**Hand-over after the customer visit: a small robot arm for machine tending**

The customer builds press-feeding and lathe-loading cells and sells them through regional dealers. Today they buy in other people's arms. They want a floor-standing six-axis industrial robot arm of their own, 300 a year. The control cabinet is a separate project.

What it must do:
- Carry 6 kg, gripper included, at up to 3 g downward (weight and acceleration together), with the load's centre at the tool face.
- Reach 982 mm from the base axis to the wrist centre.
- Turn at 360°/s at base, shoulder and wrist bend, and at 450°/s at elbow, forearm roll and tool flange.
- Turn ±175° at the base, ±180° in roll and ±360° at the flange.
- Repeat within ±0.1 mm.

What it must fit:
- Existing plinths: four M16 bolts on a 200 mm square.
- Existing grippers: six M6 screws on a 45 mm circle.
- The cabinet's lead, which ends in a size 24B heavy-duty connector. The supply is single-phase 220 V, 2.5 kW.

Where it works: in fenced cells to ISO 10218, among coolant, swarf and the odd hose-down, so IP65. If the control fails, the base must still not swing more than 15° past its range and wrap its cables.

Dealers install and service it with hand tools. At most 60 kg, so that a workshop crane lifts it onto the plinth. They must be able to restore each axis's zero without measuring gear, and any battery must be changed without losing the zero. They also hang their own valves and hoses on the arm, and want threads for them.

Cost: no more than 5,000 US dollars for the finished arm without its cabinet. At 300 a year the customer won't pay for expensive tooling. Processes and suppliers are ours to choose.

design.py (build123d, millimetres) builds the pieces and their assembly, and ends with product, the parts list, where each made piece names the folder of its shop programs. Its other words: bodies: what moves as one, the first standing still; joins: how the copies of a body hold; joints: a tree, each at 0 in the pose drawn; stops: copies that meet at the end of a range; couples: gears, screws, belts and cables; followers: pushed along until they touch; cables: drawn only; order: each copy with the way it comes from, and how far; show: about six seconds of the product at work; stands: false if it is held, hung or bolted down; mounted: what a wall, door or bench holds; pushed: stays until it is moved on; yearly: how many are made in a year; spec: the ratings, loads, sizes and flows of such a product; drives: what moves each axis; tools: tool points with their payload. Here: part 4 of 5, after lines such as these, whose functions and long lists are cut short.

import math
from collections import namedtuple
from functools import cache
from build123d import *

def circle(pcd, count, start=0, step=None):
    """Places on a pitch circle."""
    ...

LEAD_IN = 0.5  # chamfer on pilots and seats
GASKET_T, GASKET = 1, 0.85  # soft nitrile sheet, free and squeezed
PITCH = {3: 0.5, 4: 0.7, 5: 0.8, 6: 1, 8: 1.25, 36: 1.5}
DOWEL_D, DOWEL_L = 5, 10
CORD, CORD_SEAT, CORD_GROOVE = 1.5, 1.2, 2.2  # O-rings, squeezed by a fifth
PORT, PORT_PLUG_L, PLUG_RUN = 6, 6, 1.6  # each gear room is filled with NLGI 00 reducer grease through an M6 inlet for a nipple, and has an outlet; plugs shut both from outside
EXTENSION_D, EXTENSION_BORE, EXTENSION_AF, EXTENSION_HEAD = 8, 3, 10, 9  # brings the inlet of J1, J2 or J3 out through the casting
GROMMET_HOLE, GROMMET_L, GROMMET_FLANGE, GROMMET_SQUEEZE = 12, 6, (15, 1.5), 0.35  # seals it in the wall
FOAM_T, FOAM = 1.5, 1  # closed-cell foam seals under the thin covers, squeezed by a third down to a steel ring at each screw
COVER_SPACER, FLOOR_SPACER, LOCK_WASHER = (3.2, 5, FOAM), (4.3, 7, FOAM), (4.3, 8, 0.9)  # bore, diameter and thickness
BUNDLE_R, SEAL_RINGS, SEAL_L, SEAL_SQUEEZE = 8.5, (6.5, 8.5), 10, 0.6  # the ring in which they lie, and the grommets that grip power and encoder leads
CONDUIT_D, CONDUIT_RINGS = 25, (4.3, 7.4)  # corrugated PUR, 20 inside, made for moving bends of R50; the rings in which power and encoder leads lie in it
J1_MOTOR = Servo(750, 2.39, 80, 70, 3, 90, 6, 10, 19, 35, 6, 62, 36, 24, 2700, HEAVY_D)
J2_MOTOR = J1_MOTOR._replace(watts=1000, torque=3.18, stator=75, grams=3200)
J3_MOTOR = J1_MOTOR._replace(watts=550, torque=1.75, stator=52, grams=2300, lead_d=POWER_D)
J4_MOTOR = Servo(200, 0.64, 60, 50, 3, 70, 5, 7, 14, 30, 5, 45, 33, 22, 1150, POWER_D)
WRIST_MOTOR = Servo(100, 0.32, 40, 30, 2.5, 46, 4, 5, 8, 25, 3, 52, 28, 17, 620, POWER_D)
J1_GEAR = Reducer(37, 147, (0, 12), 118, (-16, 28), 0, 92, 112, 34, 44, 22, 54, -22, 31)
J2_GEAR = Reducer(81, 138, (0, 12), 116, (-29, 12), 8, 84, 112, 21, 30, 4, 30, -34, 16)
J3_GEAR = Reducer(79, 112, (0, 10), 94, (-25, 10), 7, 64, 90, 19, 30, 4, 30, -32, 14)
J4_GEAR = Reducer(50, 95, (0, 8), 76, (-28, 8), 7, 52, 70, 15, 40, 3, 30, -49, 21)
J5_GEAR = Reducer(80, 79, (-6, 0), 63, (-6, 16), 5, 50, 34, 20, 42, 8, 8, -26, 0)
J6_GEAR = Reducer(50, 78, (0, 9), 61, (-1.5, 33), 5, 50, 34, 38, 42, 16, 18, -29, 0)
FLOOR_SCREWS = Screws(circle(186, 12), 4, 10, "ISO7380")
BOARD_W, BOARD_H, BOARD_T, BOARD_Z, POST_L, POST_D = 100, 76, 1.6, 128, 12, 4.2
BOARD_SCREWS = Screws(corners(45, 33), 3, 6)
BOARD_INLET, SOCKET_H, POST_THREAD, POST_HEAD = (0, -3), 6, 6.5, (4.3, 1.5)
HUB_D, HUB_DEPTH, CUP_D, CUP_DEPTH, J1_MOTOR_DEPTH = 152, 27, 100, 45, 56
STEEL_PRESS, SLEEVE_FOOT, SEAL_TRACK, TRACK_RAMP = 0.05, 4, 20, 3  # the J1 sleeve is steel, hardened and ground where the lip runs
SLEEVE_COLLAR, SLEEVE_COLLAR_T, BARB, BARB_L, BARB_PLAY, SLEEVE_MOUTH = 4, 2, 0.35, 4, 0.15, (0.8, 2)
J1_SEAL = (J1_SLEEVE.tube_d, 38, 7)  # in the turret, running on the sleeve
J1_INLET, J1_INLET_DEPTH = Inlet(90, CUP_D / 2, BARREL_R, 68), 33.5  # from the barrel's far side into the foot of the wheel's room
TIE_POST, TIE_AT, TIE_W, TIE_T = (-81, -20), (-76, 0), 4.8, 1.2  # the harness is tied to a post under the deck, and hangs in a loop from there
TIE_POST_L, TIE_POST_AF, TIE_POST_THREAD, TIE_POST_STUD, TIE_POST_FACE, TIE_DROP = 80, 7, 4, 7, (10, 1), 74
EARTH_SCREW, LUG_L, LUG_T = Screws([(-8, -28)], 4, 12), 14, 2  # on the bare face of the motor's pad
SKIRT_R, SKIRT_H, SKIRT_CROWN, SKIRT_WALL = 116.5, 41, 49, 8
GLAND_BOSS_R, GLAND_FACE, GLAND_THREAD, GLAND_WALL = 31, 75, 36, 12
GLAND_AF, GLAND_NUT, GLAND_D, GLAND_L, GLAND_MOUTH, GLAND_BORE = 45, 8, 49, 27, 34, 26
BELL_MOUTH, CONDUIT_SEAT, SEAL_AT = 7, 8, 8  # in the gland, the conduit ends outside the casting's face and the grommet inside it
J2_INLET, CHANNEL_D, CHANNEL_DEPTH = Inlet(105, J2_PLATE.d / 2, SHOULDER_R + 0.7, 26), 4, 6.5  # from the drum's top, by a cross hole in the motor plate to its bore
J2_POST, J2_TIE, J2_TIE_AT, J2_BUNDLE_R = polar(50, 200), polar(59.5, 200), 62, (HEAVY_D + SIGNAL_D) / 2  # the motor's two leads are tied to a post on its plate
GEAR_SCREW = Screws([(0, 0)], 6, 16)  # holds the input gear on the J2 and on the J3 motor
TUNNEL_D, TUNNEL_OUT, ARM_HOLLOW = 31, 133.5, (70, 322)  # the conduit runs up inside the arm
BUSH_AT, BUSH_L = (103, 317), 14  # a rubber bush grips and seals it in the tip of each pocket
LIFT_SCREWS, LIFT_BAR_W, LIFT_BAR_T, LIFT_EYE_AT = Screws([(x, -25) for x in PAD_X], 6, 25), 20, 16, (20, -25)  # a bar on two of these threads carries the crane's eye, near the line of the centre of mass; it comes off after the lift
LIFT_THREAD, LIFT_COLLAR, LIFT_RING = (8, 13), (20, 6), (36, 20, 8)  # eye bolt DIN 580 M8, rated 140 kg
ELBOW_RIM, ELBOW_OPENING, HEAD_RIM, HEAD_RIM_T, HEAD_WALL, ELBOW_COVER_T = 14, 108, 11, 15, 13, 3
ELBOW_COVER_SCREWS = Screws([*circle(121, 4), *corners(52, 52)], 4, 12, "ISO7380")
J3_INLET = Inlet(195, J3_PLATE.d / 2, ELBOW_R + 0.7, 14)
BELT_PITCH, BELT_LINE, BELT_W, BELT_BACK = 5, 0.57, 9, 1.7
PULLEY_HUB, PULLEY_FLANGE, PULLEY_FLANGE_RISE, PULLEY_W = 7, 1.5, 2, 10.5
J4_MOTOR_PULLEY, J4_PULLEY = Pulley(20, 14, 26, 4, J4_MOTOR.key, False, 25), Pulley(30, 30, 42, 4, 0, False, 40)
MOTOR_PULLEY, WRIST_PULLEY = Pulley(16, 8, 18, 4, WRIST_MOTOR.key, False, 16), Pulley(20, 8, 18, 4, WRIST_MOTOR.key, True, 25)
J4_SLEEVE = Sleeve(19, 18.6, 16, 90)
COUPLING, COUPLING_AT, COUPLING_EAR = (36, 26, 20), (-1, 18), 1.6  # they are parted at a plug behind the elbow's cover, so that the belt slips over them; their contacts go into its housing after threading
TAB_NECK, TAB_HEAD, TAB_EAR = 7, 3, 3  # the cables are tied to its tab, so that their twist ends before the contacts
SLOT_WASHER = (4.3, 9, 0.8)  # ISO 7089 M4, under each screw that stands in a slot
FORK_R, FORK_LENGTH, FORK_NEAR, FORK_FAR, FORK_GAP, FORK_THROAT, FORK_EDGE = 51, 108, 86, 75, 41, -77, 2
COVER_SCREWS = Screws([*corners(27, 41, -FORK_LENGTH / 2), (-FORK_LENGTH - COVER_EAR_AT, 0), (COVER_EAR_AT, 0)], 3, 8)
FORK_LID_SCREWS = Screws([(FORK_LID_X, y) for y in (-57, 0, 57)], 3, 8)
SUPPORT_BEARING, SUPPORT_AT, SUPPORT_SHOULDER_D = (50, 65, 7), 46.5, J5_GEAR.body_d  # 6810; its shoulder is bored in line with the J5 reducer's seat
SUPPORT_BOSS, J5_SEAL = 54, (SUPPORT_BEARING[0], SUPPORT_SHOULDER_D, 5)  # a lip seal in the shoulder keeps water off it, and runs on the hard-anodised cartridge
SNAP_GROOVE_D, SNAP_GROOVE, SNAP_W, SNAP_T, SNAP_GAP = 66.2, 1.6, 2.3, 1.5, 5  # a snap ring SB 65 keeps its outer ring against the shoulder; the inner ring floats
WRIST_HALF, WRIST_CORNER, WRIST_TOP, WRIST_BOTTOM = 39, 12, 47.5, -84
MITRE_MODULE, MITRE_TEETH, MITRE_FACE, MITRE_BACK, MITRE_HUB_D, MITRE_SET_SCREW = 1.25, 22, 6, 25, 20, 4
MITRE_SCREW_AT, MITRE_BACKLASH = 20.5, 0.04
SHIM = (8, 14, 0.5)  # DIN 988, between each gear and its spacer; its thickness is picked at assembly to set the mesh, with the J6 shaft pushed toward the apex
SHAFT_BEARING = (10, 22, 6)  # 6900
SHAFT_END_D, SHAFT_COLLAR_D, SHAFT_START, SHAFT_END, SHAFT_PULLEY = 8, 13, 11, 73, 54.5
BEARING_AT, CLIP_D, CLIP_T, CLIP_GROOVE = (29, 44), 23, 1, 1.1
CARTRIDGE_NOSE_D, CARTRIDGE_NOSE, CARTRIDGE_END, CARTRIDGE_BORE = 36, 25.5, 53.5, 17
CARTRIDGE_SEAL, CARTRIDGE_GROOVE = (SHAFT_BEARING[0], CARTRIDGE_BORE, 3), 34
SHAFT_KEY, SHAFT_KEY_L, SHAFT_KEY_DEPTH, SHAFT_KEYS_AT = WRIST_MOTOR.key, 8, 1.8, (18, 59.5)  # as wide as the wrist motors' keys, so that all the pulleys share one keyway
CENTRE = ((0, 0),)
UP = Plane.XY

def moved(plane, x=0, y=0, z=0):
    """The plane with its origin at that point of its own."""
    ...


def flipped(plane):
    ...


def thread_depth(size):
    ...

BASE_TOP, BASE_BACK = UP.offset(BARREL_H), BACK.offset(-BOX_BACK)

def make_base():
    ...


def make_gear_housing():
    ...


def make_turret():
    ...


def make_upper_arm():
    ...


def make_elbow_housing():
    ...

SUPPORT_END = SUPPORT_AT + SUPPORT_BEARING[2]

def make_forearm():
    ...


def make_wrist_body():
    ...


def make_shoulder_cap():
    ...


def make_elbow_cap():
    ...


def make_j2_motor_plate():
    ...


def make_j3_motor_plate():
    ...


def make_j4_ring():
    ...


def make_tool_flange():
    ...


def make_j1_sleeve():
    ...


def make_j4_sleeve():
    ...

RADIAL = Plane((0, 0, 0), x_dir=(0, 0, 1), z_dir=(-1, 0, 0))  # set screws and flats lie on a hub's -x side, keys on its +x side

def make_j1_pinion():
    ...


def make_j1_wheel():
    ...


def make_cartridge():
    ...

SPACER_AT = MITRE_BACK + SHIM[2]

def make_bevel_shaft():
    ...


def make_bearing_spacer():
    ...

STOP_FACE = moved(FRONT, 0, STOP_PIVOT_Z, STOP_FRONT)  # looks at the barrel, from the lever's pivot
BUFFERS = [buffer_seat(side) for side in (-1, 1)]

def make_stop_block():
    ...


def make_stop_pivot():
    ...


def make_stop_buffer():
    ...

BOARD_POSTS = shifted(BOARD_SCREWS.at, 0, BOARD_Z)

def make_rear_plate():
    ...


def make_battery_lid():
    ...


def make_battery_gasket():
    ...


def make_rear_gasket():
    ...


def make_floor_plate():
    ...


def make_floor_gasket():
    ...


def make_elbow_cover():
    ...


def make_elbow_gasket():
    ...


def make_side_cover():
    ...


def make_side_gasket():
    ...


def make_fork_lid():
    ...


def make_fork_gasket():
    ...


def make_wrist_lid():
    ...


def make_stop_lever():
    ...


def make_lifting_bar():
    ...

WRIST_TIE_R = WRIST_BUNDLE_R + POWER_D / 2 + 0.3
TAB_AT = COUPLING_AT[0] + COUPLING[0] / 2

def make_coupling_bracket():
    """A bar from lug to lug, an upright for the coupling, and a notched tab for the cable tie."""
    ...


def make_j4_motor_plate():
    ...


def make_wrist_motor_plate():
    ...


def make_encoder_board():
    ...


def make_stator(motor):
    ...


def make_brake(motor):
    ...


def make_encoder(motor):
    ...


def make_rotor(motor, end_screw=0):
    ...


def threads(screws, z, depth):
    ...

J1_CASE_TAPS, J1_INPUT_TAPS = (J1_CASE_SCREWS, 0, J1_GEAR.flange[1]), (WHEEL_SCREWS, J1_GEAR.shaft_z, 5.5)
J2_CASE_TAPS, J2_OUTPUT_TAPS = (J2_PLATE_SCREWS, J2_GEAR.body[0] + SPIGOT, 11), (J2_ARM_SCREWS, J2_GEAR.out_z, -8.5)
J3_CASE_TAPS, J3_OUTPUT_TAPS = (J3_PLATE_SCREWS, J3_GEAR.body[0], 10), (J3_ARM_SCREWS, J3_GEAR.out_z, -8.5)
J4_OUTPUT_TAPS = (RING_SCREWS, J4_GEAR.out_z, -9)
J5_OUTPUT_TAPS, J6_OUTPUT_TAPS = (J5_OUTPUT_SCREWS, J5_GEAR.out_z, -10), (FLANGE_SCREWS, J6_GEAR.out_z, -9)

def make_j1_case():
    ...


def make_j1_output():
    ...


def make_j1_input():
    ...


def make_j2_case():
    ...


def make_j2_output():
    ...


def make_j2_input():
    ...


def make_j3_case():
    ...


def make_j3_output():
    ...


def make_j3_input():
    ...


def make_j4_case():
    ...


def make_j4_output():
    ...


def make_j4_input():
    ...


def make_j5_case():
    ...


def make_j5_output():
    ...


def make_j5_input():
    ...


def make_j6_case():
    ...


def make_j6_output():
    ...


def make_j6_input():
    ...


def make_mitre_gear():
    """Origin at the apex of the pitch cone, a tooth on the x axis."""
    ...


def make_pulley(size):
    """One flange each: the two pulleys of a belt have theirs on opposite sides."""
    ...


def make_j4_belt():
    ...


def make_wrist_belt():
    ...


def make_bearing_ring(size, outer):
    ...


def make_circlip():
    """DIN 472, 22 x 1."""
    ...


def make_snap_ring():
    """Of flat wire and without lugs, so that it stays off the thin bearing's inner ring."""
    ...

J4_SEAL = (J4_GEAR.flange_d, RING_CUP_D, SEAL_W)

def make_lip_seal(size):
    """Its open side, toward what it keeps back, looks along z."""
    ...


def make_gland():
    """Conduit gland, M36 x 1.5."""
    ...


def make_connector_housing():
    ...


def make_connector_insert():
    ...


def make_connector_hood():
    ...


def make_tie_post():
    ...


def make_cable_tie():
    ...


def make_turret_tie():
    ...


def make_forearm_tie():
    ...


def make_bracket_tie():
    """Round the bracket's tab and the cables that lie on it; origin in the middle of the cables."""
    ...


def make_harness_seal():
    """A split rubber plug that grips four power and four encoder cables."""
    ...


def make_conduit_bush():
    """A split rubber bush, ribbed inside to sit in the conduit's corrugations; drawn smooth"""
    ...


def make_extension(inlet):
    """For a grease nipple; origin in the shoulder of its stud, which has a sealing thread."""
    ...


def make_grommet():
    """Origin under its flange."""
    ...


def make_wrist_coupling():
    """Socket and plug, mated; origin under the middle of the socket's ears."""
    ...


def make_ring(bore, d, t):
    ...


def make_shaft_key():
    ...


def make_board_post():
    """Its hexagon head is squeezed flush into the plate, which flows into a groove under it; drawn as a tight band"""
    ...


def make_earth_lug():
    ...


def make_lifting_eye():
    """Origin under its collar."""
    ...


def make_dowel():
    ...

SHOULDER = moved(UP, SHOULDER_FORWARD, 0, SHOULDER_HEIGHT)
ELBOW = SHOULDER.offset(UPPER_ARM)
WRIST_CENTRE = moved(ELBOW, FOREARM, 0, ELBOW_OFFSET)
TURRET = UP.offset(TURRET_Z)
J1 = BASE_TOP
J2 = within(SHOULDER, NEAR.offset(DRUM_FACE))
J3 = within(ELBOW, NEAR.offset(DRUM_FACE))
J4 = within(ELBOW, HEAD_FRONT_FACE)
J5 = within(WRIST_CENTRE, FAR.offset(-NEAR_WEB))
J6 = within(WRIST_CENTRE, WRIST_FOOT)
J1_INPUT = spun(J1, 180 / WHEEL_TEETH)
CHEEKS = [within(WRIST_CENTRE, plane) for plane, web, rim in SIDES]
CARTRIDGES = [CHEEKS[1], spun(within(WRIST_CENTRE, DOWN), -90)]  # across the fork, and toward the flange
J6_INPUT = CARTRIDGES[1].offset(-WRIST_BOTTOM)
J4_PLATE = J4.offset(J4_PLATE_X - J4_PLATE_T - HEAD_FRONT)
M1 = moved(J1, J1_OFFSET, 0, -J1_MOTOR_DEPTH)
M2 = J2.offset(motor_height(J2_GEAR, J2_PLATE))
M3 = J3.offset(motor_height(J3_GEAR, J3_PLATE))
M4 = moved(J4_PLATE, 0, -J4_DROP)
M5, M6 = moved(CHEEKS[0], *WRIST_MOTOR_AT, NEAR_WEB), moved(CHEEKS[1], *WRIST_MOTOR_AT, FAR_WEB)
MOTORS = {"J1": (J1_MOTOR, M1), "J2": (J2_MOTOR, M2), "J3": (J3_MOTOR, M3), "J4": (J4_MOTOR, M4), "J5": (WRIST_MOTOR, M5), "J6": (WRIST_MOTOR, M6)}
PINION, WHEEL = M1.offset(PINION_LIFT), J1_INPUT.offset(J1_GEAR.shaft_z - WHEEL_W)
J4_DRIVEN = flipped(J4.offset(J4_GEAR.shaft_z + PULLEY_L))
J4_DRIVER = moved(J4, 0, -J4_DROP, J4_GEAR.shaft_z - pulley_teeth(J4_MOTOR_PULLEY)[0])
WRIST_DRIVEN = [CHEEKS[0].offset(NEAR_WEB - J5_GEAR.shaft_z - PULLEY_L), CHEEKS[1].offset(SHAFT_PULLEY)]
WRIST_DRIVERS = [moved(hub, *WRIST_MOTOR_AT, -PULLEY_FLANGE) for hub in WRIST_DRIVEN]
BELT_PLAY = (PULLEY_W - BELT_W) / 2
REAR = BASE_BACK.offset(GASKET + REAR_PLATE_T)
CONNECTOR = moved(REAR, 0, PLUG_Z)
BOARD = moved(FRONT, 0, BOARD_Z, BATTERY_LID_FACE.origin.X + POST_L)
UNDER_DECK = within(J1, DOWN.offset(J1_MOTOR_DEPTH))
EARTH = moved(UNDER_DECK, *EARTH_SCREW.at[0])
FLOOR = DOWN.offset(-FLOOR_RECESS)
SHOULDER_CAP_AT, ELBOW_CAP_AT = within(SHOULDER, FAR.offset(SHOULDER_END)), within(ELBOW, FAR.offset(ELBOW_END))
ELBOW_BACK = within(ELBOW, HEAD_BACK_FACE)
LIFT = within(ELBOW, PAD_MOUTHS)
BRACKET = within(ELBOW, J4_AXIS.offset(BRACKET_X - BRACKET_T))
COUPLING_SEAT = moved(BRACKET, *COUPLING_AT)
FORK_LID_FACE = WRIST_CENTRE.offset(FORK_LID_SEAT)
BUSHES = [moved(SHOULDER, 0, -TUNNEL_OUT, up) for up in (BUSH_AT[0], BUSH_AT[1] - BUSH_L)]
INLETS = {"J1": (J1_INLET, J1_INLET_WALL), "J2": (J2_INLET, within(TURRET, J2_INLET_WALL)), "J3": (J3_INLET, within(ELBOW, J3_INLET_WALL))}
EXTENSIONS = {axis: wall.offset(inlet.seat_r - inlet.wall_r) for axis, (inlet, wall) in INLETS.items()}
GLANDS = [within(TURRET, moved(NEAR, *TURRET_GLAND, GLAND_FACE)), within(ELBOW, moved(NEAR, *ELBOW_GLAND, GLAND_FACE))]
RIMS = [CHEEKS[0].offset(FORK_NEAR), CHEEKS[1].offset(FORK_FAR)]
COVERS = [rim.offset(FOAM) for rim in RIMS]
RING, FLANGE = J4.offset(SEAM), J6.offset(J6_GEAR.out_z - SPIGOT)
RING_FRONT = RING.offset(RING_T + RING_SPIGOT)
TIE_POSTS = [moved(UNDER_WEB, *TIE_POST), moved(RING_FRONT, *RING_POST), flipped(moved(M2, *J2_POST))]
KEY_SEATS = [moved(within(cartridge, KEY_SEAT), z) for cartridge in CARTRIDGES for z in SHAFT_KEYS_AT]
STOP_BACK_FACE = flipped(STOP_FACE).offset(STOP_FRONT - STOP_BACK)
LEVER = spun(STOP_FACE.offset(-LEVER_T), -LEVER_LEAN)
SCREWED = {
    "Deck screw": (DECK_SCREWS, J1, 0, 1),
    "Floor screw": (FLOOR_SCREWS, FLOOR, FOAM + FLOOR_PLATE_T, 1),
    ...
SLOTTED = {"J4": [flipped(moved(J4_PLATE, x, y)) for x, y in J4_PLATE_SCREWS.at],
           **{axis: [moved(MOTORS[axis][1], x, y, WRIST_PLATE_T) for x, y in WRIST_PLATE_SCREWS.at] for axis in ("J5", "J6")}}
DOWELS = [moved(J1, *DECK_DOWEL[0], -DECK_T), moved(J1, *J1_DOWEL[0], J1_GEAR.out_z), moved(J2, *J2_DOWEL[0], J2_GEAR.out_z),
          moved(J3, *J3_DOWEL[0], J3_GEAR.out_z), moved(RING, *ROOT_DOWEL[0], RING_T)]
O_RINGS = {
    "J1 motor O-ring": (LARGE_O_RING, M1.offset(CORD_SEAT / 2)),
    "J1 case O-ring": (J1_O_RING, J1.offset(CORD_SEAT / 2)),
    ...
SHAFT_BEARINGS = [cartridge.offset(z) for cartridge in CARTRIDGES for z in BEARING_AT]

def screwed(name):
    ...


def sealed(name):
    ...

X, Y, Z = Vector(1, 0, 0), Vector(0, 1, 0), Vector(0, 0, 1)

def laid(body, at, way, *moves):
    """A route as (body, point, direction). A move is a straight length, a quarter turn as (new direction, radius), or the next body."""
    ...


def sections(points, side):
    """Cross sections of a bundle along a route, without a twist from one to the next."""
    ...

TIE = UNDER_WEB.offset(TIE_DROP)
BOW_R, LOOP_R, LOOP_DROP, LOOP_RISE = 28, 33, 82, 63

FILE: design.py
RISE = [*laid("base", TIE.from_local_coords(TIE_AT) - X * 2 * BOW_R, Z, (X, BOW_R), (-Z, BOW_R), LOOP_DROP, (X, LOOP_R), (Z, LOOP_R), LOOP_RISE),
        ("base", UNDER_DECK.origin - Z * SLEEVE_FOOT, Z), ("turret", TURRET.origin + Z * SKIRT_CROWN, Z)]

# The J2 leads go on to a tie beside their motor; from there the power lead makes a turn, with which the motor is drawn half out before it is unplugged
TURRET_TIE = M2.offset(-J2_TIE_AT - TIE_W)
TO_J2 = sections([*RISE, ("turret", Vector(25, -11, 335), Vector(2, 2, 3)), *laid("turret", TURRET_TIE.from_local_coords((*J2_TIE, TIE_W)), Y, TIE_W)], Y)
J2_TURN = [((25.5, 41, 343.5), (-2, 2, -0.9)), ((7.5, 48.5, 340), (-3, 0.1, -0.1)), ((-9, 43.5, 343), (-2.3, -1.6, 1)),
           ((-17, 33.5, 349.5), (-0.8, -2.4, 1.6)), ((-16.5, 21.5, 358), (1, -2.2, 1.7)), ((-5, 11.5, 367), (2.6, -0.9, 1.1))]

# The conduit runs from the turret's gland into the lower pocket, up inside the arm, and from the upper pocket to the elbow's gland. It swivels in the glands.
# Its two short bows lie across their joints' axes, close to the arm, and bend no tighter than R50 over the whole range
LOW_BOW = [("turret", (-118, -155, -57), (6, -8, 0)), ("turret", (-77, -187, -48), (9, -3.6, 3.4)), ("turret", (-35, -192, -24), (7.6, 1.4, 6.4)), ("upper arm", (3, -155, 40), (0.6, 6, 8))]
HIGH_BOW = [("upper arm", (1, -148.5, -24.5), (0, -5.6, 8.3)), ("elbow", (-0.5, -178.5, 38), (-0.7, -1.6, 10)), ("elbow", (-5.5, -171.5, 88), (-1, 4.3, 9)), ("elbow", (-10, -141, 122.5), (-0.8, 8.4, 5.3))]


def bow(joint, points):
    """From places that are measured from a joint's centre."""
    return [(body, joint.origin + Vector(at), Vector(way)) for body, at, way in points]


GRIP_L = GLAND_L - BELL_MOUTH - CONDUIT_SEAT
CONDUIT = [*laid("turret", GLANDS[0].offset(CONDUIT_SEAT).origin, -Y, GRIP_L), *bow(SHOULDER, LOW_BOW), *laid("upper arm", BUSHES[0].origin, Z, BUSH_AT[1] - BUSH_AT[0]),
           *bow(ELBOW, HIGH_BOW), *laid("elbow", GLANDS[1].offset(GLAND_L - BELL_MOUTH).origin, Y, GRIP_L)]
IN_GLANDS = [gland.offset(-SEAL_AT).origin for gland in GLANDS]
TO_SEAL = [*RISE, ("turret", IN_GLANDS[0] + Vector(24, 44, -6), Vector(-1, -0.9, 0.5))]
TRUNK = sections([*TO_SEAL, *laid("turret", IN_GLANDS[0], -Y, SEAL_L), *CONDUIT[1:-1], *laid("elbow", IN_GLANDS[1] - Y * SEAL_L, Y, SEAL_L)], Y)
SEALS = [TRUNK[len(TO_SEAL)][1], TRUNK[-2][1]]

# From the tie at their coupling the wrist's leads lie in a loose S in the elbow box and pass through J4, so that over half a metre of them twists.
# Beyond the second tie they lie in a second S, from which each wrist motor draws the length to be plugged outside its cheek
COUPLED = COUPLING_SEAT.offset(-WRIST_TIE_R).origin
BRACKET_TIE = Plane(COUPLED + Y * (COUPLING[0] + TAB_NECK - TIE_W) / 2, x_dir=X, z_dir=Y)
S_R, S_START, S_OUT, S_BACK, S_HOME, NECK_S_AT, NECK_S_OUT, NECK_S_BACK = 22, 10, 65, 41, 70, 53, 20, 35
S_OVER = Vector(0, -TAB_AT - S_START - S_R, 2 * S_R - COUPLING_AT[1])
NECK_RUNS = [Vector(0, y, z) for y, z in circle(4 * S_R / math.sqrt(3), 3, 160)]
NECK_S = laid("forearm", RING_FRONT.origin + X * (TIE_DROP + NECK_S_AT) + NECK_RUNS[0], X, NECK_S_OUT, ((NECK_RUNS[1] - NECK_RUNS[0]).normalized(), S_R), (-X, S_R),
              NECK_S_BACK, ((NECK_RUNS[2] - NECK_RUNS[1]).normalized(), S_R), (X, S_R))
ACROSS = COUPLING_SEAT.offset(-COUPLING[2] / 2).origin - Y * COUPLING[0] / 2 - IN_GLANDS[1]
ASIDE = ACROSS - Y * ACROSS.Y
INTO_COUPLING = sections(laid("elbow", IN_GLANDS[1], Y, (ASIDE.normalized(), ACROSS.Y / 2), ASIDE.length - ACROSS.Y, (Y, ACROSS.Y / 2)), SEALS[1].x_dir)[1:]
THROUGH_J4 = sections([*laid("elbow", COUPLED + Y * COUPLING[0] / 2, Y, S_START, (X, S_R), S_OUT, (S_OVER.normalized(), S_OVER.length / 2), (-X, S_OVER.length / 2), S_BACK, (-Z, S_R), (X, S_R), S_HOME),
                       *laid("forearm", RING_FRONT.origin, X, TIE_DROP), *NECK_S], Z)


if __name__ == "__main__":
    board_post, tie_post, gland, dowel, circlip = make_board_post(), make_tie_post(), make_gland(), make_dowel(), make_circlip()
    wrist_motor_plate, wrist_belt, side_cover, side_gasket = make_wrist_motor_plate(), make_wrist_belt(), make_side_cover(), make_side_gasket()
    cartridge, bevel_shaft, bearing_spacer, mitre_gear, shaft_key = make_cartridge(), make_bevel_shaft(), make_bearing_spacer(), make_mitre_gear(), make_shaft_key()
    harness_seal, conduit_bush, grommet, stop_buffer = make_harness_seal(), make_conduit_bush(), make_grommet(), make_stop_buffer()
    cartridge_seal, cover_spacer, floor_spacer, lock_washer = make_lip_seal(CARTRIDGE_SEAL), make_ring(*COVER_SPACER), make_ring(*FLOOR_SPACER), make_ring(*LOCK_WASHER)
    gear_shim, slot_washer = make_ring(*SHIM), make_ring(*SLOT_WASHER)
    assembly = Compound(children=[
        UP.location * make_base(),  # Base-1
        J1.location * make_gear_housing(),  # Gear housing-1
        *screwed("Deck screw"),  # Deck screw
        sealed("Deck O-ring"),  # Deck O-ring-1
        FLOOR.location * make_floor_gasket(),  # Floor gasket-1
        *[moved(FLOOR, x, y).location * floor_spacer for x, y in FLOOR_SCREWS.at],  # Floor spacer
        FLOOR.offset(FOAM).location * make_floor_plate(),  # Floor plate-1
        *screwed("Floor screw"),  # Floor screw
        BASE_BACK.location * make_rear_gasket(),  # Rear gasket-1
        BASE_BACK.offset(GASKET).location * make_rear_plate(),  # Rear plate-1
        *screwed("Rear screw"),  # Rear screw
        CONNECTOR.location * make_connector_housing(),  # Connector housing-1
        CONNECTOR.location * make_connector_insert(),  # Connector insert-1
        CONNECTOR.location * make_connector_hood(),  # Connector hood-1
        *screwed("Connector screw"),  # Connector screw
        REAR.location * make_battery_gasket(),  # Battery gasket-1
        REAR.offset(GASKET).location * make_battery_lid(),  # Battery lid-1
        *screwed("Battery lid screw"),  # Battery lid screw
        *[moved(BOARD, x, y, -POST_L).location * board_post for x, y in BOARD_SCREWS.at],  # Board post
        BOARD.location * make_encoder_board(),  # Encoder board-1
        *screwed("Board screw"),  # Board screw
        UP.location * make_stop_block(),  # Stop block-1
        *screwed("Stop screw"),  # Stop screw
        *[foot.location * stop_buffer for foot in BUFFERS],  # Stop buffer
        LEVER.location * make_stop_lever(),  # Stop lever-1
        STOP_BACK_FACE.location * make_stop_pivot(),  # Stop pivot-1
        EARTH.location * make_earth_lug(),  # Earth lug-1
        EARTH.offset(LUG_T).location * lock_washer,  # Earth washer-1
        *screwed("Earth screw"),  # Earth screw
        M1.location * make_stator(J1_MOTOR),  # J1 stator-1
        M1.location * make_rotor(J1_MOTOR),  # J1 rotor-1
        M1.location * make_brake(J1_MOTOR),  # J1 brake-1
        M1.location * make_encoder(J1_MOTOR),  # J1 encoder-1
        *screwed("J1 motor screw"),  # J1 motor screw
        PINION.location * make_j1_pinion(),  # J1 pinion-1
        *screwed("Pinion set screw"),  # Pinion set screw
        WHEEL.location * make_j1_wheel(),  # J1 wheel-1
        *screwed("Wheel screw"),  # Wheel screw
        J1.location * make_j1_case(),  # J1 reducer case-1
        J1.location * make_j1_output(),  # J1 reducer output-1
        J1_INPUT.location * make_j1_input(),  # J1 reducer input-1
        *screwed("J1 case screw"),  # J1 case screw
        *screwed("J1 output screw"),  # J1 output screw
        sealed("J1 motor O-ring"),  # J1 motor O-ring-1
        sealed("J1 case O-ring"),  # J1 case O-ring-1
        sealed("J1 output O-ring"),  # J1 output O-ring-1
        J1.offset(-J1_MOTOR_DEPTH - SLEEVE_FOOT).location * make_j1_sleeve(),  # J1 sleeve-1
        sealed("Sleeve O-ring"),  # Sleeve O-ring-1
        flipped(J1.offset(J1_GEAR.out_z + J1_SEAL[2])).location * make_lip_seal(J1_SEAL),  # J1 lip seal-1
        EXTENSIONS["J1"].location * make_extension(J1_INLET),  # J1 inlet extension-1
        *screwed("J1 inlet plug"),  # J1 inlet plug
        *screwed("J1 outlet plug"),  # J1 outlet plug
        TURRET.location * make_turret(),  # Turret-1
        J2.location * make_j2_case(),  # J2 reducer case-1
        J2.location * make_j2_output(),  # J2 reducer output-1
        J2.location * make_j2_input(),  # J2 reducer input-1
        *screwed("J2 case screw"),  # J2 case screw
        flipped(M2).location * make_j2_motor_plate(),  # J2 motor plate-1
        *screwed("J2 plate screw"),  # J2 plate screw
        EXTENSIONS["J2"].location * make_extension(J2_INLET),  # J2 inlet extension-1
        *screwed("J2 inlet plug"),  # J2 inlet plug
        M2.location * make_stator(J2_MOTOR),  # J2 stator-1
        M2.location * make_rotor(J2_MOTOR, GEAR_SCREW.size),  # J2 rotor-1
        M2.location * make_brake(J2_MOTOR),  # J2 brake-1
        M2.location * make_encoder(J2_MOTOR),  # J2 encoder-1
        *screwed("J2 motor screw"),  # J2 motor screw
        *screwed("J2 shaft screw"),  # J2 shaft screw
        sealed("J2 motor O-ring"),  # J2 motor O-ring-1
        sealed("J2 case O-ring"),  # J2 case O-ring-1
        sealed("J2 output O-ring"),  # J2 output O-ring-1
        SHOULDER_CAP_AT.location * make_shoulder_cap(),  # Shoulder cap-1
        *screwed("Shoulder cap screw"),  # Shoulder cap screw
        sealed("Shoulder cap O-ring"),  # Shoulder cap O-ring-1
        SHOULDER.location * make_upper_arm(),  # Upper arm-1
        *screwed("J2 arm screw"),  # J2 arm screw
        *screwed("J2 outlet plug"),  # J2 outlet plug
        J3.location * make_j3_case(),  # J3 reducer case-1

        J3.location * make_j3_output(),  # J3 reducer output-1
        J3.location * make_j3_input(),  # J3 reducer input-1
        *screwed("J3 case screw"),  # J3 case screw
        flipped(M3).location * make_j3_motor_plate(),  # J3 motor plate-1
        *screwed("J3 plate screw"),  # J3 plate screw
        EXTENSIONS["J3"].location * make_extension(J3_INLET),  # J3 inlet extension-1
        *screwed("J3 inlet plug"),  # J3 inlet plug
        M3.location * make_stator(J3_MOTOR),  # J3 stator-1
        M3.location * make_rotor(J3_MOTOR, GEAR_SCREW.size),  # J3 rotor-1
        M3.location * make_brake(J3_MOTOR),  # J3 brake-1
        M3.location * make_encoder(J3_MOTOR),  # J3 encoder-1
        *screwed("J3 motor screw"),  # J3 motor screw
        *screwed("J3 shaft screw"),  # J3 shaft screw
        sealed("J3 motor O-ring"),  # J3 motor O-ring-1
        sealed("J3 case O-ring"),  # J3 case O-ring-1
        sealed("J3 output O-ring"),  # J3 output O-ring-1
        ELBOW_CAP_AT.location * make_elbow_cap(),  # Elbow cap-1
        *screwed("Elbow cap screw"),  # Elbow cap screw
        sealed("Elbow cap O-ring"),  # Elbow cap O-ring-1
        ELBOW.location * make_elbow_housing(),  # Elbow housing-1
        *screwed("J3 arm screw"),  # J3 arm screw
        *screwed("J3 outlet plug"),  # J3 outlet plug
        *[place.location * gland for place in GLANDS],  # Gland
        *[place.location * harness_seal for place in SEALS],  # Harness seal
        *[place.location * conduit_bush for place in BUSHES],  # Conduit bush
        *[wall.location * grommet for inlet, wall in INLETS.values()],  # Grommet
        *[place.location * tie_post for place in TIE_POSTS],  # Tie post
        TIE.location * make_cable_tie(),  # Cable tie-1
        TURRET_TIE.location * make_turret_tie(),  # Turret tie-1
        BRACKET_TIE.location * make_bracket_tie(),  # Bracket tie-1
        RING_FRONT.offset(TIE_DROP - TIE_W).location * make_forearm_tie(),  # Forearm tie-1
        ELBOW_BACK.location * make_elbow_gasket(),  # Elbow gasket-1
        ELBOW_BACK.offset(GASKET).location * make_elbow_cover(),  # Elbow cover-1
        *[moved(ELBOW_BACK, x, y, GASKET + ELBOW_COVER_T).location * lock_washer for x, y in ELBOW_COVER_SCREWS.at],  # Cover washer
        *screwed("Elbow cover screw"),  # Elbow cover screw
        LIFT.location * make_lifting_bar(),  # Lifting bar-1
        *screwed("Lifting bar screw"),  # Lifting bar screw
        moved(LIFT, *LIFT_EYE_AT, LIFT_BAR_T).location * make_lifting_eye(),  # Lifting eye-1
        BRACKET.location * make_coupling_bracket(),  # Coupling bracket-1
        *screwed("Bracket screw"),  # Bracket screw
        flipped(COUPLING_SEAT).location * make_wrist_coupling(),  # Wrist coupling-1
        *screwed("Coupling screw"),  # Coupling screw
        J4.location * make_j4_case(),  # J4 reducer case-1
        J4.location * make_j4_output(),  # J4 reducer output-1
        J4.location * make_j4_input(),  # J4 reducer input-1
        *screwed("J4 case screw"),  # J4 case screw
        J4_PLATE.location * make_j4_motor_plate(),  # J4 motor plate-1
        *[place.location * slot_washer for place in SLOTTED["J4"]],  # J4 plate washer
        *screwed("J4 plate screw"),  # J4 plate screw
        *screwed("Jack screw"),  # Jack screw
        *screwed("Gauge plug"),  # Gauge plug
        M4.location * make_stator(J4_MOTOR),  # J4 stator-1
        M4.location * make_rotor(J4_MOTOR),  # J4 rotor-1
        M4.location * make_brake(J4_MOTOR),  # J4 brake-1
        M4.location * make_encoder(J4_MOTOR),  # J4 encoder-1
        *screwed("J4 motor screw"),  # J4 motor screw
        J4_DRIVER.location * make_pulley(J4_MOTOR_PULLEY),  # J4 motor pulley-1
        J4_DRIVEN.location * make_pulley(J4_PULLEY),  # J4 pulley-1
        *screwed("J4 motor set screw"),  # J4 motor set screw
        *screwed("J4 input set screw"),  # J4 input set screw
        J4.offset(J4_GEAR.shaft_z + BELT_PLAY).location * make_j4_belt(),  # J4 belt-1
        RING.location * make_j4_ring(),  # J4 ring-1
        *screwed("Ring screw"),  # Ring screw
        RING.offset(LEAD_IN).location * make_lip_seal(J4_SEAL),  # J4 lip seal-1
        sealed("Root O-ring"),  # Root O-ring-1
        RING_FRONT.offset(SLEEVE_COLLAR_T - J4_SLEEVE.length).location * make_j4_sleeve(),  # J4 sleeve-1
        WRIST_CENTRE.location * make_forearm(),  # Forearm-1
        *screwed("Forearm screw"),  # Forearm screw
        *[face.offset(-DOWEL_L / 2).location * dowel for face in DOWELS],  # Dowel
        J5.location * make_j5_case(),  # J5 reducer case-1
        J5.location * make_j5_output(),  # J5 reducer output-1
        J5.location * make_j5_input(),  # J5 reducer input-1
        *screwed("J5 case screw"),  # J5 case screw
        *screwed("J5 output screw"),  # J5 output screw
        M5.location * make_stator(WRIST_MOTOR),  # J5 stator-1
        M5.location * make_rotor(WRIST_MOTOR),  # J5 rotor-1
        M5.location * make_brake(WRIST_MOTOR),  # J5 brake-1
        M5.location * make_encoder(WRIST_MOTOR),  # J5 encoder-1
        *screwed("J5 motor screw"),  # J5 motor screw
        M6.location * make_stator(WRIST_MOTOR),  # J6 stator-1
        M6.location * make_rotor(WRIST_MOTOR),  # J6 rotor-1
        M6.location * make_brake(WRIST_MOTOR),  # J6 brake-1
        M6.location * make_encoder(WRIST_MOTOR),  # J6 encoder-1
        *screwed("J6 motor screw"),  # J6 motor screw
        *[place.location * wrist_motor_plate for place in (M5, M6)],  # Wrist motor plate
        *[place.location * slot_washer for place in SLOTTED["J5"]],  # J5 plate washer
        *screwed("J5 plate screw"),  # J5 plate screw
        *[place.location * slot_washer for place in SLOTTED["J6"]],  # J6 plate washer
        *screwed("J6 plate screw"),  # J6 plate screw
        *[place.location * make_pulley(MOTOR_PULLEY) for place in WRIST_DRIVERS],  # Motor pulley
        *[place.location * make_pulley(WRIST_PULLEY) for place in WRIST_DRIVEN],  # Wrist pulley
        *screwed("J5 motor set screw"),  # J5 motor set screw
        *screwed("J5 input set screw"),  # J5 input set screw
        *screwed("J6 motor set screw"),  # J6 motor set screw
        *screwed("Cross shaft set screw"),  # Cross shaft set screw
        *[hub.offset(PULLEY_HUB + BELT_PLAY).location * wrist_belt for hub in WRIST_DRIVEN],  # Wrist belt
        *[place.location * side_gasket for place in RIMS],  # Side gasket
        *[moved(rim, x, y).location * cover_spacer for rim in RIMS for x, y in COVER_SCREWS.at],  # Cover spacer
        *[place.location * side_cover for place in COVERS],  # Side cover
        *screwed("Near cover screw"),  # Near cover screw
        *screwed("Far cover screw"),  # Far cover screw
        FORK_LID_FACE.location * make_fork_gasket(),  # Fork gasket-1
        *[moved(FORK_LID_FACE, x, y).location * cover_spacer for x, y in FORK_LID_SCREWS.at],  # Lid spacer
        FORK_LID_FACE.offset(FOAM).location * make_fork_lid(),  # Fork lid-1
        *screwed("Fork lid screw"),  # Fork lid screw
        WRIST_CENTRE.location * make_wrist_body(),  # Wrist body-1
        WRIST_CENTRE.offset(WRIST_TOP).location * make_wrist_lid(),  # Wrist lid-1
        *screwed("Wrist lid screw"),  # Wrist lid screw
        *screwed("Grease plug"),  # Grease plug
        *screwed("Wrist plug"),  # Wrist plug
        sealed("Wrist lid O-ring"),  # Wrist lid O-ring-1
        flipped(CHEEKS[1].offset(FORK_GAP + J5_SEAL[2])).location * make_lip_seal(J5_SEAL),  # J5 lip seal-1
        CHEEKS[1].offset(SUPPORT_AT).location * make_bearing_ring(SUPPORT_BEARING, True),  # Support bearing outer ring-1
        CHEEKS[1].offset(SUPPORT_AT).location * make_bearing_ring(SUPPORT_BEARING, False),  # Support bearing inner ring-1
        CHEEKS[1].offset(SUPPORT_END).location * make_snap_ring(),  # Snap ring-1
        *[place.location * cartridge for place in CARTRIDGES],  # Cartridge
        *screwed("Cross cartridge screw"),  # Cross cartridge screw
        *screwed("J6 cartridge screw"),  # J6 cartridge screw
        sealed("Cross cartridge O-ring"),  # Cross cartridge O-ring-1
        sealed("J6 cartridge O-ring"),  # J6 cartridge O-ring-1
        *[flipped(place.offset(CARTRIDGE_END)).location * cartridge_seal for place in CARTRIDGES],  # Cartridge seal
        *[place.location * bevel_shaft for place in CARTRIDGES],  # Bevel shaft
        *[place.location * shaft_key for place in KEY_SEATS],  # Shaft key
        *[place.location * make_bearing_ring(SHAFT_BEARING, True) for place in SHAFT_BEARINGS],  # Shaft bearing outer ring
        *[place.location * make_bearing_ring(SHAFT_BEARING, False) for place in SHAFT_BEARINGS],  # Shaft bearing inner ring
        *[place.offset(SPACER_AT).location * bearing_spacer for place in CARTRIDGES],  # Bearing spacer
        *[place.offset(BEARING_AT[0] - CLIP_T).location * circlip for place in CARTRIDGES],  # Circlip
        *[place.offset(MITRE_BACK).location * gear_shim for place in CARTRIDGES],  # Gear shim
        *[place.location * mitre_gear for place in CARTRIDGES],  # Mitre gear
        *screwed("Cross gear set screw"),  # Cross gear set screw
        *screwed("J6 gear set screw"),  # J6 gear set screw
        J6.location * make_j6_case(),  # J6 reducer case-1
        J6.location * make_j6_output(),  # J6 reducer output-1
        J6_INPUT.location * make_j6_input(),  # J6 reducer input-1
        *screwed("Wave generator screw"),  # Wave generator screw
        *screwed("J6 case screw"),  # J6 case screw
        FLANGE.location * make_tool_flange(),  # Tool flange-1
        *screwed("Flange screw"),  # Flange screw
    ])


# ---------------------------------------------------------------- the product

ORANGE, BLACK, CAST, PLATE, BAR = "#ff7a14 paint", "#38383a paint", "aluminium A356", "aluminium 5052-H32", "aluminium 6061-T6"
GEAR_STEEL, STEEL, RUBBER = "case-hardening steel 16MnCr5", "steel C45", "rubber NBR"


def xyz(vector):
    return [round(value, 3) for value in vector]


def taps(frame, size, at, z, depth):
    """Tapped holes of a made or bought piece, into which a screw or another piece goes."""
    return [{"male": False, "d": size, "pitch": PITCH[size], "from": xyz(frame.from_local_coords((x, y, z))), "to": xyz(frame.from_local_coords((x, y, z + depth)))} for x, y in at]


def male(size, z0, z1):
    return {"male": True, "d": size, "pitch": PITCH[size], "from": [0, 0, z0], "to": [0, 0, z1]}


MADE = {  # material, finish
    **{name: (CAST, ORANGE) for name in ("Base", "Turret", "Upper arm", "Elbow housing", "Forearm")},
    "Gear housing": (CAST, "aluminium"),
    "Wrist body": (BAR, ORANGE),
    **{name: (BAR, BLACK) for name in ("Shoulder cap", "Elbow cap")},
    **{name: (BAR, "aluminium") for name in ("J2 motor plate", "J3 motor plate")},
    "Cartridge": (BAR, "anodised aluminium"),
    **{name: (STEEL, "blackened steel") for name in ("J4 ring", "Tool flange", "Stop block")},
    "Stop lever": ("structural steel S355", "zinc steel"),
    "Lifting bar": ("structural steel S355", "zinc steel"),
    "Stop pivot": ("alloy steel 42CrMo4", "blackened steel"),
    **{name: (STEEL, "steel") for name in ("Bevel shaft", "Bearing spacer", "J1 sleeve")},
    **{name: (GEAR_STEEL, "steel") for name in ("J1 pinion", "J1 wheel")},
    "J4 sleeve": ("acetal (POM)", "white plastic"),
    **{name: (PLATE, ORANGE) for name in ("Rear plate", "Battery lid", "Floor plate", "Elbow cover", "Fork lid", "Wrist lid")},
    "Side cover": (PLATE, BLACK),
    "J4 motor plate": (PLATE, "aluminium"),
    **{name: ("mild steel S235", "zinc steel") for name in ("Wrist motor plate", "Coupling bracket", "Stop buffer")},
    **{name: (RUBBER, "black rubber") for name in ("Rear gasket", "Battery gasket", "Elbow gasket")},
    **{name: ("foam", "black rubber") for name in ("Side gasket", "Floor gasket", "Fork gasket")},
    "Encoder board": ("FR4", "green plastic"),
}


def servo(axis):
    """The four parts of a motor, and their shares of its mass."""
    motor = MOTORS[axis][0]
    name = f"AC servo motor {motor.frame} frame 220 V {motor.watts} W {motor.torque} N m with shaft oil seal, thermal protector, 24 V brake of {1.25 * motor.torque:.1f} N m and absolute encoder"
    parts = {"stator": (0.55, "#2b2b2e paint"), "rotor": (0.2, "steel"), "brake": (0.2, "#2b2b2e paint"), "encoder": (0.05, "black plastic")}
    return {f"{axis} {part}": {"bought": name, "finish": finish, "grams": round(share * motor.grams)} for part, (share, finish) in parts.items()}


def reducer(axis, kind, gear, grams, case=None, output=None, shaft=None, finish="steel"):
    parts = zip(("case", "output", "input"), grams, (case, output, shaft), (finish, "steel", "steel"))
    return {f"{axis} reducer {part}": {"bought": f"{kind}, {gear.ratio}:1", "material": "alloy steel 42CrMo4", "finish": look, "grams": mass, "threads": threads(*holes) if holes else []}
            for part, mass, holes, look in parts}


def pulley(size):
    name = f"timing pulley HTD {size.teeth}-5M-{BELT_W}, one flange, bore {size.bore}" + (" with keyway" if size.key else "")
    return {"bought": name, "material": "aluminium 7075-T6", "finish": "aluminium", "grams": size.grams,
            "threads": taps(RADIAL, size.set_screw, [(PULLEY_HUB / 2, 0)], size.hub_d / 2, (size.bore - size.hub_d) / 2)}


def lip_seal(size, grams):
    return {"bought": "rotary lip seal {} x {} x {}".format(*size), "material": RUBBER, "finish": "black rubber", "grams": grams}


def extension(inlet):
    top = inlet.length + EXTENSION_HEAD
    return {"bought": f"grease nipple extension M{PORT} x {top}", "material": "free-cutting steel 11SMnPb30", "finish": "zinc steel", "grams": round(0.34 * inlet.length + 5),
            "threads": [male(PORT, 0, -PORT_PLUG_L), *taps(UP, PORT, CENTRE, top, -PORT_PLUG_L - PLUG_RUN)]}


def spacer(size, grams):
    return {"bought": "spacer ring {} x {} x {}".format(*size), "material": "stainless steel 304", "finish": "steel", "grams": grams}


CONNECTOR_NAME = "modular heavy-duty connector 24B with flange gasket, 24 poles 250 V 16 A + 36 signal poles + PE, IP65"  # the hood's cable to the cabinet is left out
BOUGHT = {
    **{name: {"bought": f"{s.norm} M{s.size}x{s.length}", "finish": "blackened steel"} for name, (s, *_) in SCREWED.items()},
    **{name: {"bought": f"ORING {bore}x{CORD}", "material": RUBBER} for name, (bore, _) in O_RINGS.items()},
    **{name: piece for axis in MOTORS for name, piece in servo(axis).items()},
    **reducer("J1", "hollow two-stage cycloidal reducer 98 N m", J1_GEAR, (2000, 2200, 300), J1_CASE_TAPS, None, J1_INPUT_TAPS),
    **reducer("J2", "two-stage cycloidal reducer 245 N m", J2_GEAR, (2000, 1650, 150), J2_CASE_TAPS, J2_OUTPUT_TAPS),
    **reducer("J3", "two-stage cycloidal reducer 98 N m", J3_GEAR, (1200, 980, 120), J3_CASE_TAPS, J3_OUTPUT_TAPS),
    **reducer("J4", "hollow strain wave reducer size 20", J4_GEAR, (750, 370, 180), None, J4_OUTPUT_TAPS),
    **reducer("J5", "strain wave reducer size 17 with input shaft", J5_GEAR, (300, 170, 80), None, J5_OUTPUT_TAPS),
    **reducer("J6", "strain wave reducer size 17", J6_GEAR, (330, 230, 90), None, J6_OUTPUT_TAPS, finish=ORANGE),  # its case is painted with the arm
    **{f"Connector {part}": {"bought": CONNECTOR_NAME, "finish": finish, "material": material, "grams": grams}
       for part, finish, material, grams in (("housing", "#77726c paint", "aluminium A380", 150), ("insert", "light grey plastic", "PC", 140), ("hood", "#77726c paint", "aluminium A380", 220))},
    **{f"Support bearing {ring} ring": {"bought": "ball bearing 6810-2RS 50 x 65 x 7", "material": "bearing steel 100Cr6", "finish": "steel", "grams": 26} for ring in ("outer", "inner")},
    **{f"Shaft bearing {ring} ring": {"bought": "BEARING 6900"} for ring in ("outer", "inner")},
    "Mitre gear": {"bought": f"hardened mitre gear module {MITRE_MODULE}, {MITRE_TEETH} teeth, bore {SHAFT_END_D} with keyway", "material": GEAR_STEEL, "finish": "steel", "grams": 32,
                   "threads": taps(RADIAL, MITRE_SET_SCREW, [(MITRE_SCREW_AT, 0)], MITRE_HUB_D / 2, (SHAFT_END_D - MITRE_HUB_D) / 2)},
    "Shaft key": {"bought": f"parallel key DIN 6885 A {SHAFT_KEY} x {SHAFT_KEY} x {SHAFT_KEY_L}", "material": STEEL, "finish": "steel", "grams": 0.5},
    "J4 motor pulley": pulley(J4_MOTOR_PULLEY), "J4 pulley": pulley(J4_PULLEY), "Motor pulley": pulley(MOTOR_PULLEY), "Wrist pulley": pulley(WRIST_PULLEY),
    "J4 belt": {"bought": "timing belt HTD 225-5M-9", "material": "rubber CR", "finish": "black rubber", "grams": 8},
    "Wrist belt": {"bought": "timing belt HTD 305-5M-9", "material": "rubber CR", "finish": "black rubber", "grams": 11},
    "J1 lip seal": lip_seal(J1_SEAL, 6), "J4 lip seal": lip_seal(J4_SEAL, 12), "J5 lip seal": lip_seal(J5_SEAL, 8), "Cartridge seal": lip_seal(CARTRIDGE_SEAL, 1),
    **{f"{axis} inlet extension": extension(inlet) for axis, (inlet, wall) in INLETS.items()},
    "Grommet": {"bought": f"push-in grommet, bore {EXTENSION_D}, for a hole of {GROMMET_HOLE}", "material": RUBBER, "finish": "black rubber", "grams": 0.7},
    "Conduit bush": {"bought": f"split conduit grommet {CONDUIT_D} x {TUNNEL_D} x {BUSH_L}", "material": RUBBER, "finish": "black rubber", "grams": 5},
    "Wrist coupling": {"bought": "keyed cable coupling, 12 poles 250 V 6 A + 10 signal poles, screened, socket and plug", "material": "PA6-GF30", "finish": "black plastic", "grams": 25},
    "Cover spacer": spacer(COVER_SPACER, 0.1), "Floor spacer": spacer(FLOOR_SPACER, 0.2),
    "Gland": {"bought": "swivelling conduit gland M36 x 1.5 with sealing ring, IP66", "material": "PA6", "finish": "#303032 plastic", "grams": 30, "threads": [male(GLAND_THREAD, 0, 1 - GLAND_WALL)]},
    "Tie post": {"bought": f"hexagon post M{TIE_POST_THREAD} x {TIE_POST_L}", "material": "free-cutting steel 11SMnPb30", "finish": "zinc steel", "grams": 27,
                 "threads": [male(TIE_POST_THREAD, 0, -TIE_POST_STUD)]},
    "Cable tie": {"bought": f"cable tie {TIE_W} x 200", "material": "PA6", "finish": "black plastic", "grams": 1, "flexible": True},
    "Harness seal": {"bought": f"split multi-hole cable grommet {GLAND_BORE} x {SEAL_L}", "material": RUBBER, "finish": "black rubber", "grams": 5},
    "Board post": {"bought": f"blind self-clinching standoff M3 x {POST_L}", "material": "free-cutting steel 11SMnPb30", "finish": "zinc steel", "grams": 1,
                   "threads": taps(UP, BOARD_SCREWS.size, CENTRE, POST_L, -POST_THREAD)},
    "Earth lug": {"bought": "ring terminal M4, 2.5 mm2", "material": "copper", "finish": "tin", "grams": 1},
    "Earth washer": {"bought": "serrated lock washer DIN 6798 A 4.3", "material": "stainless steel 304", "finish": "steel", "grams": 0.2},
    "Circlip": {"bought": "circlip DIN 472 22 x 1", "material": "spring steel", "finish": "blackened steel", "grams": 1, "flexible": True},
    "Snap ring": {"bought": f"snap ring for bores SB {SUPPORT_BEARING[1]} x {SNAP_T}", "material": "spring steel", "finish": "blackened steel", "grams": 5, "flexible": True},
    "Gear shim": {"bought": "shim ring DIN 988 {} x {} x {}".format(*SHIM), "material": "steel DC01", "finish": "steel", "grams": 0.4},
    **{f"{axis} plate washer": {"bought": "ISO7089 M4"} for axis in SLOTTED},
    "Dowel": {"bought": f"ISO2338 {DOWEL_D}x{DOWEL_L}"},
    "Lifting eye": {"bought": f"lifting eye bolt DIN 580 M{LIFT_THREAD[0]}", "material": "steel C15", "finish": "zinc steel", "grams": 60, "threads": [male(LIFT_THREAD[0], 0, -LIFT_THREAD[1])]},
}
BOUGHT["J2 outlet plug"]["finish"] = BOUGHT["J3 outlet plug"]["finish"] = ORANGE  # touched in with the arm's paint
BOUGHT["Lid spacer"], BOUGHT["Cover washer"] = BOUGHT["Cover spacer"], BOUGHT["Earth washer"]
BOUGHT["Turret tie"] = BOUGHT["Bracket tie"] = BOUGHT["Forearm tie"] = BOUGHT["Cable tie"]
for axis in ("J2", "J3"):
    BOUGHT[f"{axis} rotor"]["threads"] = threads(GEAR_SCREW, MOTORS[axis][0].reach, -thread_depth(GEAR_SCREW.size))

COUNT = {name: len(screws.at) for name, (screws, *_) in SCREWED.items()} | {
    "Board post": len(BOARD_POSTS), "Stop buffer": len(BUFFERS), "Conduit bush": len(BUSHES), "Cover spacer": len(RIMS) * len(COVER_SCREWS.at),
    "Lid spacer": len(FORK_LID_SCREWS.at), "Floor spacer": len(FLOOR_SCREWS.at), "Cover washer": len(ELBOW_COVER_SCREWS.at),
    **{f"{axis} plate washer": len(places) for axis, places in SLOTTED.items()}}


def copies(names):
    """From a list with commas: a copy by its own name, or all copies of a piece."""
    return [copy for name in names.split(", ") for copy in ([name] if name.rpartition("-")[2].isdigit() or name[0] == "@" else [f"{name}-{k + 1}" for k in range(COUNT.get(name, 1))])]


def housed(axis):
    return f"{axis} stator, {axis} brake, {axis} encoder, {axis} motor screw"


def drum_drive(axis):
    return f"{housed(axis)}, {axis} reducer case, {axis} case screw, {axis} motor plate, {axis} plate screw, {axis} motor O-ring, {axis} case O-ring, {axis} inlet extension, {axis} inlet plug, Grommet-{axis[1]}"


def shaft_set(k):
    return f"Bevel shaft-{k}, Mitre gear-{k}, Gear shim-{k}, Bearing spacer-{k}, Shaft key-{2 * k - 1}, Shaft key-{2 * k}, Shaft bearing inner ring-{2 * k - 1}, Shaft bearing inner ring-{2 * k}"


BODIES = {
    "base": "Base",
    "stop lever": "Stop lever, Stop pivot",
    "J1 rotor": "J1 rotor, J1 pinion, Pinion set screw",
    "J1 input": "J1 reducer input, J1 wheel, Wheel screw",
    "turret": f"Turret, J1 reducer output, J1 output screw, J1 output O-ring, J1 lip seal, Dowel-2, {drum_drive('J2')}, Shoulder cap, Shoulder cap screw, Shoulder cap O-ring, Gland-1, Harness seal-1, "
              "J1 outlet plug, Tie post-3, Turret tie",
    "J2 rotor": "J2 rotor, J2 reducer input, J2 shaft screw",
    "upper arm": "Upper arm, J2 reducer output, J2 arm screw, J2 output O-ring, Dowel-3, J3 reducer output, J3 arm screw, J3 output O-ring, Dowel-4, J2 outlet plug, J3 outlet plug, Conduit bush",
    "elbow": f"Elbow housing, {drum_drive('J3')}, Elbow cap, Elbow cap screw, Elbow cap O-ring, Gland-2, Harness seal-2, Elbow gasket, Elbow cover, Elbow cover screw, J4 reducer case, "
             f"J4 case screw, J4 motor plate, J4 plate washer, J4 plate screw, Jack screw, Gauge plug, {housed('J4')}, J4 belt, Coupling bracket, Bracket screw, Bracket tie, Wrist coupling, Coupling screw, Cover washer, Lifting bar, Lifting bar screw, Lifting eye",
    "J3 rotor": "J3 rotor, J3 reducer input, J3 shaft screw",
    "J4 rotor": "J4 rotor, J4 motor pulley, J4 motor set screw",
    "J4 input": "J4 reducer input, J4 pulley, J4 input set screw",
    "forearm": f"Forearm, J4 reducer output, J4 ring, Ring screw, J4 lip seal, Root O-ring, J4 sleeve, Dowel-5, Forearm screw, J5 reducer case, J5 case screw, {housed('J5')}, {housed('J6')}, Wrist motor plate-1, "
               "Wrist motor plate-2, J5 plate screw, J6 plate screw, Wrist belt-1, Wrist belt-2, Side cover-1, Side cover-2, Near cover screw, Far cover screw, Fork lid, Fork lid screw, "
               "Side gasket-1, Side gasket-2, Cover spacer, Fork gasket, Lid spacer, Tie post-2, Forearm tie, J5 lip seal, Support bearing outer ring, Snap ring, J5 plate washer, J6 plate washer",
    "J5 rotor": "J5 rotor, Motor pulley-1, J5 motor set screw",
    "J5 input": "J5 reducer input, Wrist pulley-1, J5 input set screw",
    "J6 rotor": "J6 rotor, Motor pulley-2, J6 motor set screw",
    "wrist": "Wrist body, Wrist lid, Wrist lid screw, Wrist lid O-ring, Grease plug, Wrist plug, J5 reducer output, J5 output screw, Support bearing inner ring, Cartridge-1, Cartridge-2, Cross cartridge screw, J6 cartridge screw, "
             "Cross cartridge O-ring, J6 cartridge O-ring, Cartridge seal-1, Cartridge seal-2, Circlip-1, Circlip-2, J6 reducer case, J6 case screw, " + ", ".join(f"Shaft bearing outer ring-{k + 1}" for k in range(len(SHAFT_BEARINGS))),
    "cross shaft": f"{shaft_set(1)}, Cross gear set screw, Wrist pulley-2, Cross shaft set screw",
    "J6 input": f"{shaft_set(2)}, J6 gear set screw, J6 reducer input, Wave generator screw",
    "flange": "Tool flange, J6 reducer output, Flange screw",
}


def hinge(name, on, moves, frame, limits=None):
    return {"name": name, "type": "hinge", "on": on, "moves": moves, "at": xyz(frame.origin), "axis": xyz(frame.z_dir)} | ({"range": limits} if limits else {})


def geared(axis, follower, ratio):
    return {"follows": follower, "drive": axis, "ratio": ratio, "between": copies(f"{axis} reducer input, {axis} reducer output"), "unit": True}


def driven(axis, rated, peak, speed):
    return {"joint": axis, "by": copies(f"{axis} stator, {axis} rotor"), "rated": rated, "peak": peak, "speed": speed, "brake": True}

def put(names, frame=None, travel=0):
    """A step of the assembly: along the frame's z, from its other side if the travel is negative."""
    return {"put": copies(names)} | ({"from": xyz(frame.z_dir * math.copysign(1, travel)), "travel": abs(travel)} if frame else {})


def screw_in(name, more=5):
    screws, frame, z, way = SCREWED[name]
    return put(name, frame, way * (screws.length + more))


def plate_down(axis, more):
    return [put(f"{axis} plate washer", SLOTTED[axis][0], more), screw_in(f"{axis} plate screw", more)]


def group(name, *steps):
    return {"group": name, "steps": list(steps)}


def whole_motor(axis):
    return f"{axis} stator, {axis} rotor, {axis} brake, {axis} encoder"


def whole_reducer(axis):
    return f"{axis} reducer case, {axis} reducer output, {axis} reducer input"


def drum_reducer(axis, frame, dowel):
    return group(f"{axis} reducer", put(f"{axis} reducer case, {axis} reducer output"), put(f"{axis} case O-ring", frame, -20), put(dowel, frame, 15), put(f"{axis} output O-ring", frame, 15))


def drum_modules(axis, frame, *more):
    """The motor plate and the motor with its input gear are made ready on the bench."""
    return [group(f"{axis} plate", put(f"{axis} motor plate"), put(f"{axis} motor O-ring", frame, -20), *more),
            group(f"{axis} motor", put(whole_motor(axis)), put(f"{axis} reducer input", frame, 45), screw_in(f"{axis} shaft screw"))]


def inlet_in(axis):
    inlet, wall = INLETS[axis]
    return [put(f"Grommet-{axis[1]}", wall, 10), put(f"{axis} inlet extension", wall, inlet.length + 10), screw_in(f"{axis} inlet plug")]


def drum_drive_in(axis, frame):
    """The reducer goes in from the arm's side; plate and motor go in, and come out for service, from the cap's."""
    return [put(f"@{axis} reducer", frame, 45), screw_in(f"{axis} case screw", 15), put(f"@{axis} plate", frame, -150), screw_in(f"{axis} plate screw", 130),
            put(f"@{axis} motor", frame, -185), screw_in(f"{axis} motor screw", 120), *inlet_in(axis)]


def cartridge_module(k, name, gear_screw, *more):
    frame, (inner_key, outer_key) = CARTRIDGES[k - 1], (put(f"Shaft key-{n + 1}", KEY_SEATS[n], 5) for n in (2 * k - 2, 2 * k - 1))
    rings = [f"Shaft bearing inner ring-{n}, Shaft bearing outer ring-{n}" for n in (2 * k - 1, 2 * k)]
    return [group(f"shaft {k}", put(f"Bevel shaft-{k}"), put(rings[0], frame, -30), put(rings[1], frame, 35)),
            group(f"cartridge {k}", put(f"Cartridge-{k}"), put(f"@shaft {k}", frame, -55), put(f"Circlip-{k}", frame, -25), put(f"Cartridge seal-{k}", frame, 25), put(f"Bearing spacer-{k}", frame, -25),
                  put(f"Gear shim-{k}", frame, -20), inner_key, outer_key, put(f"Mitre gear-{k}", frame, -20), screw_in(gear_screw), put(f"{name} cartridge O-ring", frame, -30), *more)]


def wrist_motor_module(axis, k):
    frame = MOTORS[axis][1]
    return group(f"{axis} motor", put(whole_motor(axis)), put(f"Wrist motor plate-{k}", frame, 30), screw_in(f"{axis} motor screw", 100), put(f"Motor pulley-{k}", frame, 30), screw_in(f"{axis} motor set screw"))


def capped(name, frame):
    return [group(name.lower(), put(name), put(f"{name} O-ring", frame, 15)), put(f"@{name.lower()}", frame, -20), screw_in(f"{name} screw", 10)]


def covered(k, side):
    rim, count = RIMS[k - 1], len(COVER_SCREWS.at)
    spacers = ", ".join(copies("Cover spacer")[(k - 1) * count:k * count])
    return [put(f"Side gasket-{k}", rim, 10), put(spacers, rim, 10), put(f"Side cover-{k}", rim, 10), screw_in(f"{side} cover screw")]


def belted(name):
    """An endless belt is slipped over its pulleys with the motor slack in its slots; "wound" is the nearest word"""
    return {"put": copies(name), "in_place": "wound"}


def along(names, *moves):
    return {"put": copies(names), "path": [list(move) for move in moves]}


ORDER = [
    put("Base"), put("Dowel-1", UP, 25),
    group("J1 motor", put(whole_motor("J1")), put("J1 pinion", M1, 35), screw_in("Pinion set screw")),
    group("deck", put("Gear housing"), put("J1 motor O-ring", M1, -15), put("@J1 motor", M1, -45), screw_in("J1 motor screw", 120), put("Sleeve O-ring", J1, 50), put("J1 sleeve", J1, 70), put("Tie post-1", J1, -15),
          put("Earth lug", EARTH, 10), put("Earth washer", EARTH, 10), screw_in("Earth screw", 10), put("Deck O-ring", J1, 15)),
    put("@deck", J1, 190), screw_in("Deck screw"),
    group("stop", put("Stop block"), *[put(copy, foot, 25) for copy, foot in zip(copies("Stop buffer"), BUFFERS)], put("Stop lever", STOP_FACE, 15), put("Stop pivot", STOP_BACK_FACE, 40)),
    put("@stop", UP, 40), screw_in("Stop screw"),
    group("J1 reducer", put(whole_reducer("J1")), put("Dowel-2", J1, 15), put("J1 output O-ring", J1, 15)),
    group("turret", put("Turret"), put("J1 lip seal", J1, -45), put("@J1 reducer", J1, -45), screw_in("J1 output screw", 20), put("J1 wheel", J1, -15), screw_in("Wheel screw", 10), put("J1 case O-ring", J1, -40)),
    put("@turret", J1, 90), screw_in("J1 case screw", 175), *inlet_in("J1"), screw_in("J1 outlet plug"),
    drum_reducer("J2", J2, "Dowel-3"), *drum_modules("J2", J2, put("Tie post-3", J2, -15)), *drum_drive_in("J2", J2),
    put("Upper arm", J2, 30), screw_in("J2 arm screw", 45), screw_in("J2 outlet plug", 45),
    drum_reducer("J3", J3, "Dowel-4"), *drum_modules("J3", J3),
    group("J4 reducer", put(whole_reducer("J4")), put("J4 pulley", J4, -25), screw_in("J4 input set screw", 20)),
    group("J4 motor", put(whole_motor("J4")), put("J4 motor plate", J4, 35), screw_in("J4 motor screw", 100), put("J4 motor pulley", J4, 35), screw_in("J4 motor set screw", 20)),
    group("ring", put("J4 ring"), put("J4 lip seal", J4, -15), put("Dowel-5", J4, 15), put("Root O-ring", J4, 15)),
